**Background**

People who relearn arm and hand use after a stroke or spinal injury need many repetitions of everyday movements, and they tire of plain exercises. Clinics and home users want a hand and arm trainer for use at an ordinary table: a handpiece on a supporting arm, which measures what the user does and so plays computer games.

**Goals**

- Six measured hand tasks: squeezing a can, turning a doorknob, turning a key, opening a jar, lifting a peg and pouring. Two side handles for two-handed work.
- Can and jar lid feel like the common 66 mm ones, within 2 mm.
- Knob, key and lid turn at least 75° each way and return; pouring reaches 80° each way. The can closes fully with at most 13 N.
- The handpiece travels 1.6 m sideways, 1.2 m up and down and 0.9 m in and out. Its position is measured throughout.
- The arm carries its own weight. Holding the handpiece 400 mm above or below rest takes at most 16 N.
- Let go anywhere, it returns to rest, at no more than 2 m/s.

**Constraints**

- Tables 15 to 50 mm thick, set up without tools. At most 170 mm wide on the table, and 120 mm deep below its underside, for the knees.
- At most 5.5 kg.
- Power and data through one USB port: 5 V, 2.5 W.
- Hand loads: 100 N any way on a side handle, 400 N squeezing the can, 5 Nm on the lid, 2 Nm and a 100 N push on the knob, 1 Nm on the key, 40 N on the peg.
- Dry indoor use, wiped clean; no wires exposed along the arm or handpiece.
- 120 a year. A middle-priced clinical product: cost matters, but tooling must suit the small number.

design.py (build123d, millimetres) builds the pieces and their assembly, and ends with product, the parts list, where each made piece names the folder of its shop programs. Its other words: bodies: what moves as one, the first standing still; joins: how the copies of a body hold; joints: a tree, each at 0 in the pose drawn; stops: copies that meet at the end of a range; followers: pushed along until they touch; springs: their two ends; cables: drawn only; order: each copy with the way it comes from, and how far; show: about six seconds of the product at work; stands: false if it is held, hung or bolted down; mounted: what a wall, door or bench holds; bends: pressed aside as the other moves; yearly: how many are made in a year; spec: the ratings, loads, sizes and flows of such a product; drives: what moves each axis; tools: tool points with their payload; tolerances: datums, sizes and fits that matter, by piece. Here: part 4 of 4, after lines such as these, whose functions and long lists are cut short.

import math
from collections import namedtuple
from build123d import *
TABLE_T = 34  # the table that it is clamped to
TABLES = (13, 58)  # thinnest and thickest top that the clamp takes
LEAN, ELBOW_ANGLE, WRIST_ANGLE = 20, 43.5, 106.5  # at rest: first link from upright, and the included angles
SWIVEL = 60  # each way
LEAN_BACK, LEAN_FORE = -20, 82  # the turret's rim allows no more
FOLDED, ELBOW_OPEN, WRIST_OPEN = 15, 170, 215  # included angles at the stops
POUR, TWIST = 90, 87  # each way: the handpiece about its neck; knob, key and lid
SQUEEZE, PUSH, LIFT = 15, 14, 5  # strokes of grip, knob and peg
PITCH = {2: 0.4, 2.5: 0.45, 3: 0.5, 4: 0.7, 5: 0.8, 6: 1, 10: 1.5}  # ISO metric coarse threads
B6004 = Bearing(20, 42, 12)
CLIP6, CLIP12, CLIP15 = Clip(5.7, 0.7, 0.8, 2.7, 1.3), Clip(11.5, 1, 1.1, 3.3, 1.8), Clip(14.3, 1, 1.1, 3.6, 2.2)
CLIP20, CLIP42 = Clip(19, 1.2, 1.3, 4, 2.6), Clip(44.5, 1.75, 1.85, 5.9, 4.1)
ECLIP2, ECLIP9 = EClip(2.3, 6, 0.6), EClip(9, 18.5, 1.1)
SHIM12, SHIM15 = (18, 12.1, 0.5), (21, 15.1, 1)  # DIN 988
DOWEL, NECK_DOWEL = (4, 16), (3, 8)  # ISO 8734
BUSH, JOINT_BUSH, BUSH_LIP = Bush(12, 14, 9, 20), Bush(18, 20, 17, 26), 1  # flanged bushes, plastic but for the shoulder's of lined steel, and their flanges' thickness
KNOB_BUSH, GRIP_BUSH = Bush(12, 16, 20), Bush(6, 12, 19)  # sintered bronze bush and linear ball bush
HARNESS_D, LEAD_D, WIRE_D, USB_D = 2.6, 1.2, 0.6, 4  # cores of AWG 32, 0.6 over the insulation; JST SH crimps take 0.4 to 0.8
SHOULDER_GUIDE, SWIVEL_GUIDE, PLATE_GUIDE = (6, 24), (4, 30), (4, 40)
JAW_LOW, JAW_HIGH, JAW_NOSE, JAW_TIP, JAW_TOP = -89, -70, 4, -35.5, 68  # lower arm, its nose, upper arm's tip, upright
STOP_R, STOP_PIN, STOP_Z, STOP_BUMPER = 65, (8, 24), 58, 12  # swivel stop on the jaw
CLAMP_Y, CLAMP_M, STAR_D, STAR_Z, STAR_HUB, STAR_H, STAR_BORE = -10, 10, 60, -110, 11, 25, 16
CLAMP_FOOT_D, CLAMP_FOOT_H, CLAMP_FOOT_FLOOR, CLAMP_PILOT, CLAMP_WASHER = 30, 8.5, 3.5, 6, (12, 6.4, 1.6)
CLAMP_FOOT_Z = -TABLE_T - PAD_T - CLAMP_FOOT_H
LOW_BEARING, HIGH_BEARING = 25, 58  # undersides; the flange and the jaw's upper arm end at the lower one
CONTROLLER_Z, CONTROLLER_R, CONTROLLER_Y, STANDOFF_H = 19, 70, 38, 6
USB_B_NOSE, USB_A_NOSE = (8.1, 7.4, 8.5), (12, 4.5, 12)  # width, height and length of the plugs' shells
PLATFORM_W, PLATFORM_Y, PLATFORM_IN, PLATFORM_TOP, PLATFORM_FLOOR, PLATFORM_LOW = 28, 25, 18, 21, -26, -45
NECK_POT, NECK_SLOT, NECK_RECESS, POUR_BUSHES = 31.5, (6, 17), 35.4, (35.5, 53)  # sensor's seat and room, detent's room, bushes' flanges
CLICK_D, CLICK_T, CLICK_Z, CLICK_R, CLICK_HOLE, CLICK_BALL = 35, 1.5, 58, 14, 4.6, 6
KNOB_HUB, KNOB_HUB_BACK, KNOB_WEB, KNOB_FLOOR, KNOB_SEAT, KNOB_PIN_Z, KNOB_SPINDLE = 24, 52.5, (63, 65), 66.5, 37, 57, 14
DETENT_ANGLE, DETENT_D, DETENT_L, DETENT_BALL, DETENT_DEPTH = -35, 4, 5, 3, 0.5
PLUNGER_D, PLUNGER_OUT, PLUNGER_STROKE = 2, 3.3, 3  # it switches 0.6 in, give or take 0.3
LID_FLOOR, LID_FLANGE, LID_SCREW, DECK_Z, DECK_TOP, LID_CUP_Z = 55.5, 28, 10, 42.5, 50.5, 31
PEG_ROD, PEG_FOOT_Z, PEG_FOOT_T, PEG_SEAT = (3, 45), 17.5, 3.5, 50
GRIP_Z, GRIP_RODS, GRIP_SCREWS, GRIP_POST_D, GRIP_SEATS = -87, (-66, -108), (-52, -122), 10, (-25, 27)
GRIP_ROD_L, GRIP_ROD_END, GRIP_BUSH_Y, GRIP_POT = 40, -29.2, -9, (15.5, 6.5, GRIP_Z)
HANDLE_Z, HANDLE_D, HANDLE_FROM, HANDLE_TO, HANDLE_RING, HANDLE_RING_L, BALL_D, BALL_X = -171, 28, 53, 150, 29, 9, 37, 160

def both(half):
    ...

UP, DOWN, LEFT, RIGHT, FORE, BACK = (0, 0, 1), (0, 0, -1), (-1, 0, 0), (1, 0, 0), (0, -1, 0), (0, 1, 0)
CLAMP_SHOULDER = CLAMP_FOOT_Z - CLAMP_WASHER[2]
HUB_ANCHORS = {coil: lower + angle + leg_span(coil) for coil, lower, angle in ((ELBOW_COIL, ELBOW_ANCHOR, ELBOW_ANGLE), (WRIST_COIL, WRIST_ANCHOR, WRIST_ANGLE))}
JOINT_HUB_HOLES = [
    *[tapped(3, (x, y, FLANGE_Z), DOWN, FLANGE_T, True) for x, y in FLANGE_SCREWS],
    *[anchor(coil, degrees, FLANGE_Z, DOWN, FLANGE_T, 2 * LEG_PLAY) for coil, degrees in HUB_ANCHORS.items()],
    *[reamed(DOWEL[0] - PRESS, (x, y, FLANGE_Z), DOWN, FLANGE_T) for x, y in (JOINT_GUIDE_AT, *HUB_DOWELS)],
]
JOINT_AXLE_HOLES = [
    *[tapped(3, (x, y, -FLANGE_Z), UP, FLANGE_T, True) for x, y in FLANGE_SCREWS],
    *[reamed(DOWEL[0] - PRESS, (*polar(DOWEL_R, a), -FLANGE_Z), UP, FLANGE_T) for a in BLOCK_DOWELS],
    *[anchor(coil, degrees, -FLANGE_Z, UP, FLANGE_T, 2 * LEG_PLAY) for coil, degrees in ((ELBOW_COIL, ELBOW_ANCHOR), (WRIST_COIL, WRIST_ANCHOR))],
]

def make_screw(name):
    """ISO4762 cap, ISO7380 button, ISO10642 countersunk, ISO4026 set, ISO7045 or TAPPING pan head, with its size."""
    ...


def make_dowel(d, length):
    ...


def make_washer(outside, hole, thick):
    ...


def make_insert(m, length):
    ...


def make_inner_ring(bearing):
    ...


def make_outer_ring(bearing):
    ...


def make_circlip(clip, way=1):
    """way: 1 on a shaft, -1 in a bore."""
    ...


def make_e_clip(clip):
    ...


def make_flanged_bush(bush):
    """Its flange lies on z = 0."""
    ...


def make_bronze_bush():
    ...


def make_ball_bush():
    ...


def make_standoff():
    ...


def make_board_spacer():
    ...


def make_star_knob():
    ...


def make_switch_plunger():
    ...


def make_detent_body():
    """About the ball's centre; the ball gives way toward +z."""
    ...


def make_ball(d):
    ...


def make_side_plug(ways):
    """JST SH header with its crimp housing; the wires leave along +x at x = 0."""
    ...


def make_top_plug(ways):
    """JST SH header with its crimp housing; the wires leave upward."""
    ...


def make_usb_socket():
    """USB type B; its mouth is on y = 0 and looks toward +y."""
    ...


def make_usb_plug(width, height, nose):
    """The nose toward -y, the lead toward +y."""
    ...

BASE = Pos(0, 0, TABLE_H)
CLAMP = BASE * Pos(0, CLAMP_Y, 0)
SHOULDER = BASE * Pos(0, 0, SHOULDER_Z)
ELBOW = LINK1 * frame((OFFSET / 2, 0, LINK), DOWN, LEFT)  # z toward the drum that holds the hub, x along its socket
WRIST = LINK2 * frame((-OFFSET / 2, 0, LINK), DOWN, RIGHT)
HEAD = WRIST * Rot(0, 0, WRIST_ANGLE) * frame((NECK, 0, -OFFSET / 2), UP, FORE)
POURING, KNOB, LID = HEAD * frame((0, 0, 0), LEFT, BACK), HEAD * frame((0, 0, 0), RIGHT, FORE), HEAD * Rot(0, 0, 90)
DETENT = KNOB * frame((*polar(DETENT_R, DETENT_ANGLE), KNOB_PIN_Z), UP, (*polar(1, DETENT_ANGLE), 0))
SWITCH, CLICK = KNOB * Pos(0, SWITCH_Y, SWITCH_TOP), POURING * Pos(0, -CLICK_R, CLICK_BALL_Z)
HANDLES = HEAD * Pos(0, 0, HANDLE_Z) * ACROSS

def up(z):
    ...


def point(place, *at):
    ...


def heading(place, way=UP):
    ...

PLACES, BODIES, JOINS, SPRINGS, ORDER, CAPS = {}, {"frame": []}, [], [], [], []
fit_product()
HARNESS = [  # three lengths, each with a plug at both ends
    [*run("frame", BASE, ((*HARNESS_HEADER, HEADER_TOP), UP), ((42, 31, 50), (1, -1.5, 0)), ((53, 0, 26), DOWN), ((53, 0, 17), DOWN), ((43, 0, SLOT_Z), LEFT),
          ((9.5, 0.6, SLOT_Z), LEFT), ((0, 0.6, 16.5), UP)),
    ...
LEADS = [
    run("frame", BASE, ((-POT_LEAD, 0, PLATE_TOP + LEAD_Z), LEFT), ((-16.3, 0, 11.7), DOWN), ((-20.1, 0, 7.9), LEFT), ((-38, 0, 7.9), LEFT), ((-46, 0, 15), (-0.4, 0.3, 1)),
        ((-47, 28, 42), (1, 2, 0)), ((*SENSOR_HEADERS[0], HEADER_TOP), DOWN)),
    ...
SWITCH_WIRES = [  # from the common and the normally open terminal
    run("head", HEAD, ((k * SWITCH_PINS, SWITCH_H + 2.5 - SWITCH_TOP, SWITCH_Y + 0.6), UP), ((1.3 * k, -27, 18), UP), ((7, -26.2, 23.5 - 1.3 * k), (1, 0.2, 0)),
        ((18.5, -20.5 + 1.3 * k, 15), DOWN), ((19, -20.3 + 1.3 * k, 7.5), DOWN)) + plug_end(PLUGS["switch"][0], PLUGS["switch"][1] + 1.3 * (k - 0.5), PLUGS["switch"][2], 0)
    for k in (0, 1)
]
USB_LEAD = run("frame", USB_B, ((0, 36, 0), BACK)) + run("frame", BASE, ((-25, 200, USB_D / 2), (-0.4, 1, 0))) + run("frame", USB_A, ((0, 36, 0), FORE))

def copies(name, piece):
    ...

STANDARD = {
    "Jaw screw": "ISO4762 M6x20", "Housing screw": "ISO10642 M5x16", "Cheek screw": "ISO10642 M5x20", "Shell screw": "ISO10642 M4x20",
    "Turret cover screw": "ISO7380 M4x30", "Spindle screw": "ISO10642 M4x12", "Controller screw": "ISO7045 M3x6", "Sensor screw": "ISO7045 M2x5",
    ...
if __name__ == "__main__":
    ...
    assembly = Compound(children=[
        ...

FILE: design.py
        *copies("Switch plunger", make_switch_plunger()),  # Switch plunger
        *copies("Swivel stop pin", make_dowel(*STOP_PIN)),  # Swivel stop pin
        *copies("Swivel guide pin", make_dowel(*SWIVEL_GUIDE)),  # Swivel guide pin
        *copies("Plate guide pin", make_dowel(*PLATE_GUIDE)),  # Plate guide pin
        *copies("Shoulder guide pin", make_dowel(*SHOULDER_GUIDE)),  # Shoulder guide pin
        *copies("Dowel pin", make_dowel(*DOWEL)),  # Dowel pin
        *copies("Neck dowel", make_dowel(*NECK_DOWEL)),  # Neck dowel
        *copies("Grip rod", make_dowel(GRIP_BUSH.bore, GRIP_ROD_L)),  # Grip rod
        *copies("Detent", make_detent_body()),  # Detent
        *copies("Detent ball", make_ball(DETENT_BALL)),  # Detent ball
        *copies("Pour ball", make_ball(CLICK_BALL)),  # Pour ball
        *copies("Bush", make_flanged_bush(BUSH)),  # Bush
        *copies("Joint bush", make_flanged_bush(JOINT_BUSH)),  # Joint bush
        *copies("Knob bush", make_bronze_bush()),  # Knob bush
        *copies("Ball bush", make_ball_bush()),  # Ball bush
        *copies("Shim 12", make_washer(*SHIM12)),  # Shim 12
        *copies("Shim 15", make_washer(*SHIM15)),  # Shim 15
        *copies("Star knob", make_star_knob()),  # Star knob
        *copies("Standoff", make_standoff()),  # Standoff
        *copies("Board spacer", make_board_spacer()),  # Board spacer
        *copies("Circlip 6", make_circlip(CLIP6)),  # Circlip 6
        *copies("Circlip 12", make_circlip(CLIP12)),  # Circlip 12
        *copies("Circlip 15", make_circlip(CLIP15)),  # Circlip 15
        *copies("Circlip 20", make_circlip(CLIP20)),  # Circlip 20
        *copies("Circlip 42", make_circlip(CLIP42, -1)),  # Circlip 42
        *copies("USB socket", make_usb_socket()),  # USB socket
        *copies("USB B plug", make_usb_plug(*USB_B_NOSE)),  # USB B plug
        *copies("USB A plug", make_usb_plug(*USB_A_NOSE)),  # USB A plug
        *copies("Harness header", make_top_plug(11)),  # Harness header
        *copies("Sensor header", make_top_plug(3)),  # Sensor header
        *copies("Joint plug in", make_side_plug(11)),  # Joint plug in
        *copies("Joint plug out", make_side_plug(10)),  # Joint plug out
        *copies("Harness plug", make_side_plug(9)),  # Harness plug
        *copies("Sensor plug", make_side_plug(3)),  # Sensor plug
        *copies("Switch plug", make_side_plug(2)),  # Switch plug
        *copies("Insert M4", make_insert(4, 6)),  # Insert M4
        *copies("Insert M3", make_insert(3, 4)),  # Insert M3
        *copies("Clamp washer", make_washer(*CLAMP_WASHER)),  # Clamp washer
        *copies("Peg rod", make_dowel(*PEG_ROD)),  # Peg rod
        *copies("E-clip 2", make_e_clip(ECLIP2)),  # E-clip 2
        *copies("E-clip 9", make_e_clip(ECLIP9)),  # E-clip 9
        *copies("Inner ring 6004", make_inner_ring(B6004)),  # Inner ring 6004
        *copies("Outer ring 6004", make_outer_ring(B6004)),  # Outer ring 6004
        *copies("Shoulder bush", make_flanged_bush(BUSH)),  # Shoulder bush
        *copies("Jaw screw", make_screw(STANDARD["Jaw screw"])),  # Jaw screw
        *copies("Housing screw", make_screw(STANDARD["Housing screw"])),  # Housing screw
        *copies("Cheek screw", make_screw(STANDARD["Cheek screw"])),  # Cheek screw
        *copies("Shell screw", make_screw(STANDARD["Shell screw"])),  # Shell screw
        *copies("Turret cover screw", make_screw(STANDARD["Turret cover screw"])),  # Turret cover screw
        *copies("Spindle screw", make_screw(STANDARD["Spindle screw"])),  # Spindle screw
        *copies("Controller screw", make_screw(STANDARD["Controller screw"])),  # Controller screw
        *copies("Sensor screw", make_screw(STANDARD["Sensor screw"])),  # Sensor screw
        *copies("Drum cover screw", make_screw(STANDARD["Drum cover screw"])),  # Drum cover screw
        *copies("Flange screw", make_screw(STANDARD["Flange screw"])),  # Flange screw
        *copies("Shoulder set screw", make_screw(STANDARD["Shoulder set screw"])),  # Shoulder set screw
        *copies("Socket screw", make_screw(STANDARD["Socket screw"])),  # Socket screw
        *copies("Neck screw", make_screw(STANDARD["Neck screw"])),  # Neck screw
        *copies("Deck screw", make_screw(STANDARD["Deck screw"])),  # Deck screw
        *copies("Collar screw", make_screw(STANDARD["Collar screw"])),  # Collar screw
        *copies("Junction screw", make_screw(STANDARD["Junction screw"])),  # Junction screw
        *copies("Joint board screw", make_screw(STANDARD["Joint board screw"])),  # Joint board screw
        *copies("Low shell screw", make_screw(STANDARD["Low shell screw"])),  # Low shell screw
        *copies("Top shell screw", make_screw(STANDARD["Top shell screw"])),  # Top shell screw
        *copies("Lid screw", make_screw(STANDARD["Lid screw"])),  # Lid screw
        *copies("Grip screw", make_screw(STANDARD["Grip screw"])),  # Grip screw
        *copies("Foot screw", make_screw(STANDARD["Foot screw"])),  # Foot screw
        *copies("Cup screw", make_screw(STANDARD["Cup screw"])),  # Cup screw
        *copies("Lid cup screw", make_screw(STANDARD["Lid cup screw"])),  # Lid cup screw
        *copies("Cup sensor screw", make_screw(STANDARD["Cup sensor screw"])),  # Cup sensor screw
        *copies("Slide sensor screw", make_screw(STANDARD["Slide sensor screw"])),  # Slide sensor screw
        *copies("Knob screw", make_screw(STANDARD["Knob screw"])),  # Knob screw
    ])

WHITE, YELLOW, METAL, STEEL = "#f1f0ea", "#e2b320", "plain aluminium", "stainless steel"
PRINTED, AL6061, AL7075, ACETAL, PVC = "PA12", "aluminium 6061-T6", "aluminium 7075-T6", "acetal (POM)", "PVC"
SS303, CRMO = "stainless steel 303", "alloy steel 42CrMo4"
MADE = {  # material and finish: pieces
    (PRINTED, f"{WHITE} paint"): ["Base shell", "Turret cover", "Right drum cover", "Left drum cover", "Drum cap", "Right head shell", "Left head shell", "Knob collar", "Knob",
                                  "Foot housing", "Wrist ferrule"],
    (PRINTED, f"{YELLOW} paint"): ["Base trim", "Swivel ring", "Shoulder ring", "Drum ring", "Knob face", "Key bow", "Lid", "Foot cap"],
    (PRINTED, "white plastic"): ["Spring cup", "Lid deck", "Peg foot", "Rear grip", "Front grip"],
    (AL6061, METAL): ["Base plate", "Clamp foot", "Swivel housing", "Turret floor", "Cheek", "Platform", "Lid spindle", "Peg", "Grip shaft", "Handle axle"],
    (AL6061, f"{WHITE} paint"): ["Drum", "Neck"],
    (AL7075, METAL): ["Clamp jaw", "Swivel spindle", "Shoulder hub", "Link tube", "Joint hub", "Elbow stop", "Wrist stop"],
    (AL7075, "dark grey anodised aluminium"): ["Joint axle", "Shoulder axle", "Pour shaft"],
    (SS303, STEEL): ["Clamp screw", "Knob spindle", "Key hub"],
    (CRMO, "blackened steel"): ["Key shaft"],
    (ACETAL, "#a4a8ad plastic"): ["Handle bush", "Handle end bush", "Swivel spacer", "Damping sleeve"],
    ("ABS", f"{YELLOW} plastic"): ["Lid disc"],
    (PVC, f"{WHITE} plastic"): ["Handle"],
    ("rubber", "black rubber"): ["Table pad", "Foot pad", "Swivel bumper", "Shoulder bumper"],
    ("rubber EPDM", "#8c8e8f rubber"): ["Grip sleeve"],
    ("silicone", f"{YELLOW} rubber"): ["Collar", "Handle ball"],
    ("silicone", "#8c8e8f rubber"): ["Grip band"],
    ("silicone", "black rubber"): ["Harness grommet", "Lead grommet"],
    ("spring steel", "zinc steel"): ["Inner swivel spring", "Outer swivel spring", "Right shoulder spring", "Left shoulder spring", "Elbow spring", "Wrist spring"],
    ("spring steel", "spring steel"): ["Peg spring", "Grip spring", "Detent spring"],
    ("spring steel", "blackened steel"): ["Spiral spring", "Detent plate", "Stop cam"],
    ("FR4", "green"): ["Controller", "Joint board", "Junction board"],
}


def thread(male, m, start, end):
    return {"male": male, "d": m, "pitch": PITCH[m], "from": start, "to": end}


def unit(bought, material, finish, grams, **more):
    return {"bought": bought, "material": material, "finish": finish, "grams": grams, **more}


def circlip(kind, size, clip, grams):
    return unit(f"{kind} {size} x {clip.thick}, groove {clip.groove} x {clip.slot}", "spring steel", "blackened spring steel", grams, flexible=True)


def dowel(d, length):
    return unit(f"hardened dowel pin {d} m6 x {length}, steel, ISO 8734", "hardened steel, 60 HRC", "ground steel", round(0.0062 * d * d * length, 1))


def flanged_bush(bush, grams):
    return unit(f"flanged plain bush {bush.bore} x {bush.outside} x {bush.length}, flange {bush.flange}, plastic", "filled pa6 with solid lubricant", "dark grey plastic", grams)


ROTARY = "hollow-shaft potentiometer 10 k, 320 degrees, 8 mm D bore in a floating rotor, with plug-in 3-core lead"
SLIDING = "slide potentiometer 10 k, 20 mm travel, 0.2 N, with plug-in 3-core lead"
MICROSWITCH, PLUNGER = "sealed long-stroke plunger switch 8.3 x 7 x 5.3, stroke 3, changeover, 0.1 A, pins", "smooth spring ball plunger 4 x 5, ball 3, 2.5 to 6 N"
UNITS = {
    "Swivel stop pin": dowel(*STOP_PIN), "Swivel guide pin": dowel(*SWIVEL_GUIDE), "Plate guide pin": dowel(*PLATE_GUIDE),
    "Shoulder guide pin": dowel(*SHOULDER_GUIDE), "Dowel pin": dowel(*DOWEL), "Neck dowel": dowel(*NECK_DOWEL),
    "Rotary sensor": unit(ROTARY, "pbt", "black plastic", 2), "Sensor rotor": unit(ROTARY, "acetal", "white plastic", 0.4),
    "Slide sensor": unit(SLIDING, "steel and phenolic", "zinc steel", 1.5), "Sensor slider": unit(SLIDING, "acetal", "black plastic", 0.1),
    "Switch": unit(MICROSWITCH, "pbt", "black plastic", 0.5), "Switch plunger": unit(MICROSWITCH, "acetal", "white plastic", 0.03),
    "Detent": unit(PLUNGER, "stainless steel 303", STEEL, 0.25), "Detent ball": unit(PLUNGER, "stainless steel 420", STEEL, 0.11),
    "Bush": flanged_bush(BUSH, 0.77), "Joint bush": flanged_bush(JOINT_BUSH, 1.79),
    "Shoulder bush": unit(f"flanged plain bush {BUSH.bore} x {BUSH.outside} x {BUSH.length}, flange {BUSH.flange}, steel with PTFE lining", "steel, lined with PTFE", "steel", 4.1),
    "Knob bush": unit("sintered bronze bush 12 x 16 x 20", "sintered bronze SINT-A50, oil-soaked", "bronze, brass-coloured", 11.61),
    "Ball bush": unit("linear ball bush 6 x 12 x 19, standard, 206 N", "bearing steel", "ground steel", 8),
    "Grip rod": unit("hardened and ground shaft 6 h6 x 40", "hardened steel, 60 HRC", "ground steel", 8.8),
    "Shim 12": unit("shim ring 12 x 18 x 0.5, steel, DIN 988", "steel strip, cold rolled", "steel", 0.555),
    "Shim 15": unit("shim ring 15 x 21 x 1, steel, DIN 988", "steel strip, cold rolled", "steel", 1.332),
    "Star knob": unit("star knob 60, M10 threaded bush", "PA6-GF30", "black plastic", 48, threads=[thread(False, CLAMP_M, [0, 0, 0], [0, 0, STAR_BORE])]),
    "Standoff": unit("brass board pillar M3 x 6, male and female", "brass", "nickel", 1.3,
                     threads=[thread(True, 3, [0, 0, -0.75], [0, 0, -6]), thread(False, 3, [0, 0, STANDOFF_H], [0, 0, 1.5])]),
    "Board spacer": unit("round spacer M2.5 x 3, bore 2.7, outside 5, nylon", "nylon", "white plastic", 0.05),
    "Circlip 6": circlip("shaft circlip DIN 471", 6, CLIP6, 0.08), "Circlip 12": circlip("shaft circlip DIN 471", 12, CLIP12, 0.5),
    "Circlip 15": circlip("shaft circlip DIN 471", 15, CLIP15, 0.7), "Circlip 20": circlip("shaft circlip DIN 471", 20, CLIP20, 1.3),
    "Circlip 42": circlip("bore circlip DIN 472", 42, CLIP42, 5.4),
    "USB socket": unit("USB type B socket, right angle", "brass", "nickel", 3.5),
    "USB B plug": unit("type B plug of the USB lead, moulded, 0.5 A", "pvc", "#d9d9d4 plastic", 7),
    "USB A plug": unit("type A plug of the USB lead, moulded, 0.5 A", "pvc", "#d9d9d4 plastic", 7),
    "Harness header": unit("JST SH connector, 11 ways, top entry, 1 A", "nylon", "white plastic", 0.3),
    "Sensor header": unit("JST SH connector, 3 ways, top entry, 1 A", "nylon", "white plastic", 0.1),
    "Joint plug in": unit("JST SH connector, 11 ways, side entry, 1 A", "nylon", "white plastic", 0.3),
    "Joint plug out": unit("JST SH connector, 10 ways, side entry, 1 A", "nylon", "white plastic", 0.28),
    "Harness plug": unit("JST SH connector, 9 ways, side entry, 1 A", "nylon", "white plastic", 0.25),
    "Sensor plug": unit("JST SH connector, 3 ways, side entry, 1 A", "nylon", "white plastic", 0.1),
    "Switch plug": unit("JST SH connector, 2 ways, side entry, 1 A", "nylon", "white plastic", 0.08),
}
PIECES = {name: {"folder": name.lower().replace(" ", "_"), "material": material, "finish": finish} for (material, finish), names in MADE.items() for name in names}
PIECES |= {name: {"bought": size} for name, size in STANDARD.items()} | UNITS
PIECES["Spiral spring"]["flexible"] = True
PIECES["Shoulder set screw"]["finish"] = PIECES["Socket screw"]["finish"] = PIECES["Turret cover screw"]["finish"] = STEEL
PIECES["Clamp screw"]["threads"] = [thread(True, CLAMP_M, [0, 0, STAR_Z - STAR_BORE], [0, 0, CLAMP_SHOULDER])]
PIECES["Clamp jaw"]["threads"] = [thread(False, CLAMP_M, [0, CLAMP_Y, JAW_LOW], [0, CLAMP_Y, JAW_HIGH])]


def joint(name, kind, on, moves, place, way=UP, span=None, **more):
    return {"name": name, "type": kind, "on": on, "moves": moves, "at": point(place), "axis": heading(place, way), **({"range": list(span)} if span else {}), **more}


def stops(name, span, low, high=None):
    return [{"joint": name, "at": at, "between": pair} for at, pair in zip(span, (low, high or low))]


SHOULDER_SPAN = LEAN_BACK - LEAN, LEAN_FORE - LEAN
ELBOW_SPAN, WRIST_SPAN = (FOLDED - ELBOW_ANGLE, ELBOW_OPEN - ELBOW_ANGLE), (FOLDED - WRIST_ANGLE, WRIST_OPEN - WRIST_ANGLE)
CLAMP_SPAN = [360 * (TABLE_T - top) / PITCH[CLAMP_M] for top in TABLES[::-1]]

product = {
    "name": "Hand rehabilitation trainer with feedback",
    "yearly": 120,
    "pieces": PIECES,
    "bodies": BODIES,
    "joins": JOINS,
    "joints": [
        joint("clamp", "screw", "frame", "clamp screw", CLAMP * up(JAW_HIGH), UP, CLAMP_SPAN, pitch=PITCH[CLAMP_M]),
        joint("clamp foot", "hinge", "clamp screw", "clamp foot", CLAMP * up(CLAMP_FOOT_Z)),
        joint("swivel", "hinge", "frame", "turret", BASE * up(HIGH_BEARING), UP, both(SWIVEL)),
        joint("shoulder", "hinge", "turret", "link 1", SHOULDER, RIGHT, SHOULDER_SPAN),
        joint("elbow", "hinge", "link 1", "link 2", ELBOW, UP, ELBOW_SPAN),
        joint("wrist", "hinge", "link 2", "wrist", WRIST, UP, WRIST_SPAN),
        joint("pour", "hinge", "wrist", "head", POURING * up(POUR_BUSHES[1]), UP, both(POUR), holds_by="hand"),  # it swings back upright, where its detent catches
        joint("pour detent", "slide", "head", "pour ball", CLICK, DOWN, (0, 1.2)),
        joint("knob turn", "hinge", "head", "knob spindle", KNOB * up(PLATFORM_Y), UP, both(TWIST)),
        joint("knob push", "slide", "knob spindle", "knob", KNOB * up(KNOB_PIN_Z), DOWN, (0, PUSH), holds_by=["Detent ball-1", "Knob spindle-1"]),
        joint("detent", "slide", "knob", "detent ball", DETENT, UP, (0, DETENT_DEPTH + 0.1)),
        joint("switch", "slide", "head", "switch plunger", SWITCH, DOWN, (0, PLUNGER_STROKE)),
        joint("key", "hinge", "head", "key", KNOB, UP, both(TWIST)),
        joint("lid", "hinge", "head", "lid", HEAD * up(DECK_TOP), UP, both(TWIST)),
        joint("peg", "slide", "head", "peg", HEAD * up(LID_FLOOR), UP, (0, LIFT)),
        joint("grip", "slide", "head", "grip", HEAD * up(GRIP_Z), BACK, (0, SQUEEZE)),
        joint("right handle", "hinge", "head", "right handle", HANDLES * up(HANDLE_FROM)),
        joint("left handle", "hinge", "head", "left handle", HANDLES * up(-HANDLE_FROM)),
    ],
    "stops": [
        *stops("swivel", both(SWIVEL), ["Turret floor-1", "Swivel bumper-1"]),
        *stops("shoulder", SHOULDER_SPAN, ["Shoulder hub-1", "Swivel spindle-1"]),
        *stops("elbow", ELBOW_SPAN, ["Elbow stop-1", "Joint hub-1"]),
        *stops("wrist", WRIST_SPAN, ["Wrist stop-1", "Joint hub-2"]),
        *stops("pour", both(POUR), ["Neck-1", "Pour shaft-1"]),
        *stops("key", both(TWIST), ["Stop cam-1", "Spring cup-1"]),
        *stops("knob turn", both(TWIST), ["Stop cam-2", "Spring cup-2"]),
        *stops("lid", both(TWIST), ["Lid-1", "Lid deck-1"]),
        *stops("knob push", (0, PUSH), ["Knob screw-1", "Knob spindle-1"], ["Knob-1", "Knob collar-1"]),
        *stops("peg", (0, LIFT), ["Peg-1", "Lid spindle-1"], ["Peg foot-1", "Lid spindle-1"]),
        *stops("grip", (0, SQUEEZE), ["Front grip-1", "Foot housing-1"], ["Front grip-1", "Rear grip-1"]),
    ],
    "followers": [{"joint": "detent", "between": ["Detent ball-1", "Knob spindle-1"], "toward": -1},
                  {"joint": "pour detent", "between": ["Pour ball-1", "Detent plate-1"], "toward": -1},
                  {"joint": "switch", "between": ["Switch plunger-1", "Knob-1"], "toward": -1}],
    "bends": [["Shoulder bumper-1", "Shoulder hub-1"]],
    "springs": SPRINGS,
    # Supply: USB, 5 V, under 100 mA, through the type B socket and a resettable fuse. A regulator on the controller makes 3.3 V,
    # 20 mA, for the STM32F042 and the ten 10 k potentiometers. There are no motors, brakes, fans or stop button.
    # Swivel and shoulder sensors: each its own lead to a 3-way header on the controller, inputs PA0 and PA1.
    # Elbow and wrist sensors: each lead runs through its axle to a 3-way plug on the joint's board, then the harness, inputs PA2 and PA3.
    # The three lengths of the harness have 11, 10 and 9 cores; the way next to ground stays empty in both of their plugs at the wrist.
    # Pour, knob, key, lid, peg and grip sensors, and the key switch: leads to the junction board, then the harness, inputs PA4 to PA7, PB0, PB1 and PA8.
    "cables": [*[{"d": HARNESS_D, "finish": "grey rubber", "through": length} for length in HARNESS], {"d": USB_D, "finish": "#d9d9d4 rubber", "through": USB_LEAD},
               *[{"d": LEAD_D, "finish": "black rubber", "through": lead} for lead in LEADS],
               *[{"d": WIRE_D, "finish": "red rubber", "through": wire} for wire in SWITCH_WIRES]],
    # Cables are threaded with their crimps bare, and get their housings where they end: in the open base, the open head, and under the drums' caps,
    # which go on last. No cable enters a spring's room in elbow or wrist. Screws in metal go in on medium threadlocker.
    # Each joint is closed at the angle where its spring is slack, and the swivel's housing is turned until it drops on its dowels;
    # the order shows every joint at rest
    "order": ORDER,
    # Each stop block is reamed with its own axle, gets the same number, and stays with it
    "tolerances": {"together": [["Joint axle", "Elbow stop"], ["Joint axle", "Wrist stop"]]},
    "show": [
        {"move": {"swivel": 35, "shoulder": -20, "elbow": 30, "wrist": 45}, "seconds": 1.2},
        {"move": {"swivel": -35, "shoulder": 25, "elbow": 55, "wrist": 30, "right handle": 90, "left handle": 90}, "seconds": 1.5},
        {"move": {"pour": 80, "grip": SQUEEZE}, "seconds": 0.8},
        {"move": {"swivel": 0, "shoulder": 0, "elbow": 0, "wrist": 0, "pour": 0, "grip": 0}, "seconds": 1.2},
        {"move": {"knob turn": 70, "lid": -70, "peg": LIFT}, "seconds": 0.6},
        {"move": {"knob turn": 0, "lid": 0, "peg": 0, "knob push": PUSH}, "seconds": 0.5},
        {"move": {"key": 80}, "seconds": 0.4},
        {"move": {"key": 0, "knob push": 0}, "seconds": 0.4},
    ],
    "drives": [],  # the user's hand moves every axis
    "tools": [{"on": "Grip shaft-1", "at": point(HEAD, 0, 0, GRIP_Z), "payload_kg": 0}],  # it carries nothing but the hand, whose forces are under "loads"
    "spec": {"grams": 4300, "volts": 5, "watts": 0.5,
             "loads": [*[{"on": "Handle-1", "newtons": 100, "way": list(way), "at": point(HANDLES, 0, 0, (HANDLE_FROM + HANDLE_TO) / 2)} for way in (DOWN, RIGHT, FORE)],
                       {"joint": "grip", "newtons": 400}, {"joint": "lid", "newton_metres": 5}, {"joint": "knob turn", "newton_metres": 2},
                       {"joint": "knob push", "newtons": 100}, {"joint": "key", "newton_metres": 1}, {"joint": "peg", "newtons": 40}]},
    "stands": False,
    "mounted": ["Table pad-1", "USB A plug-1"],
}
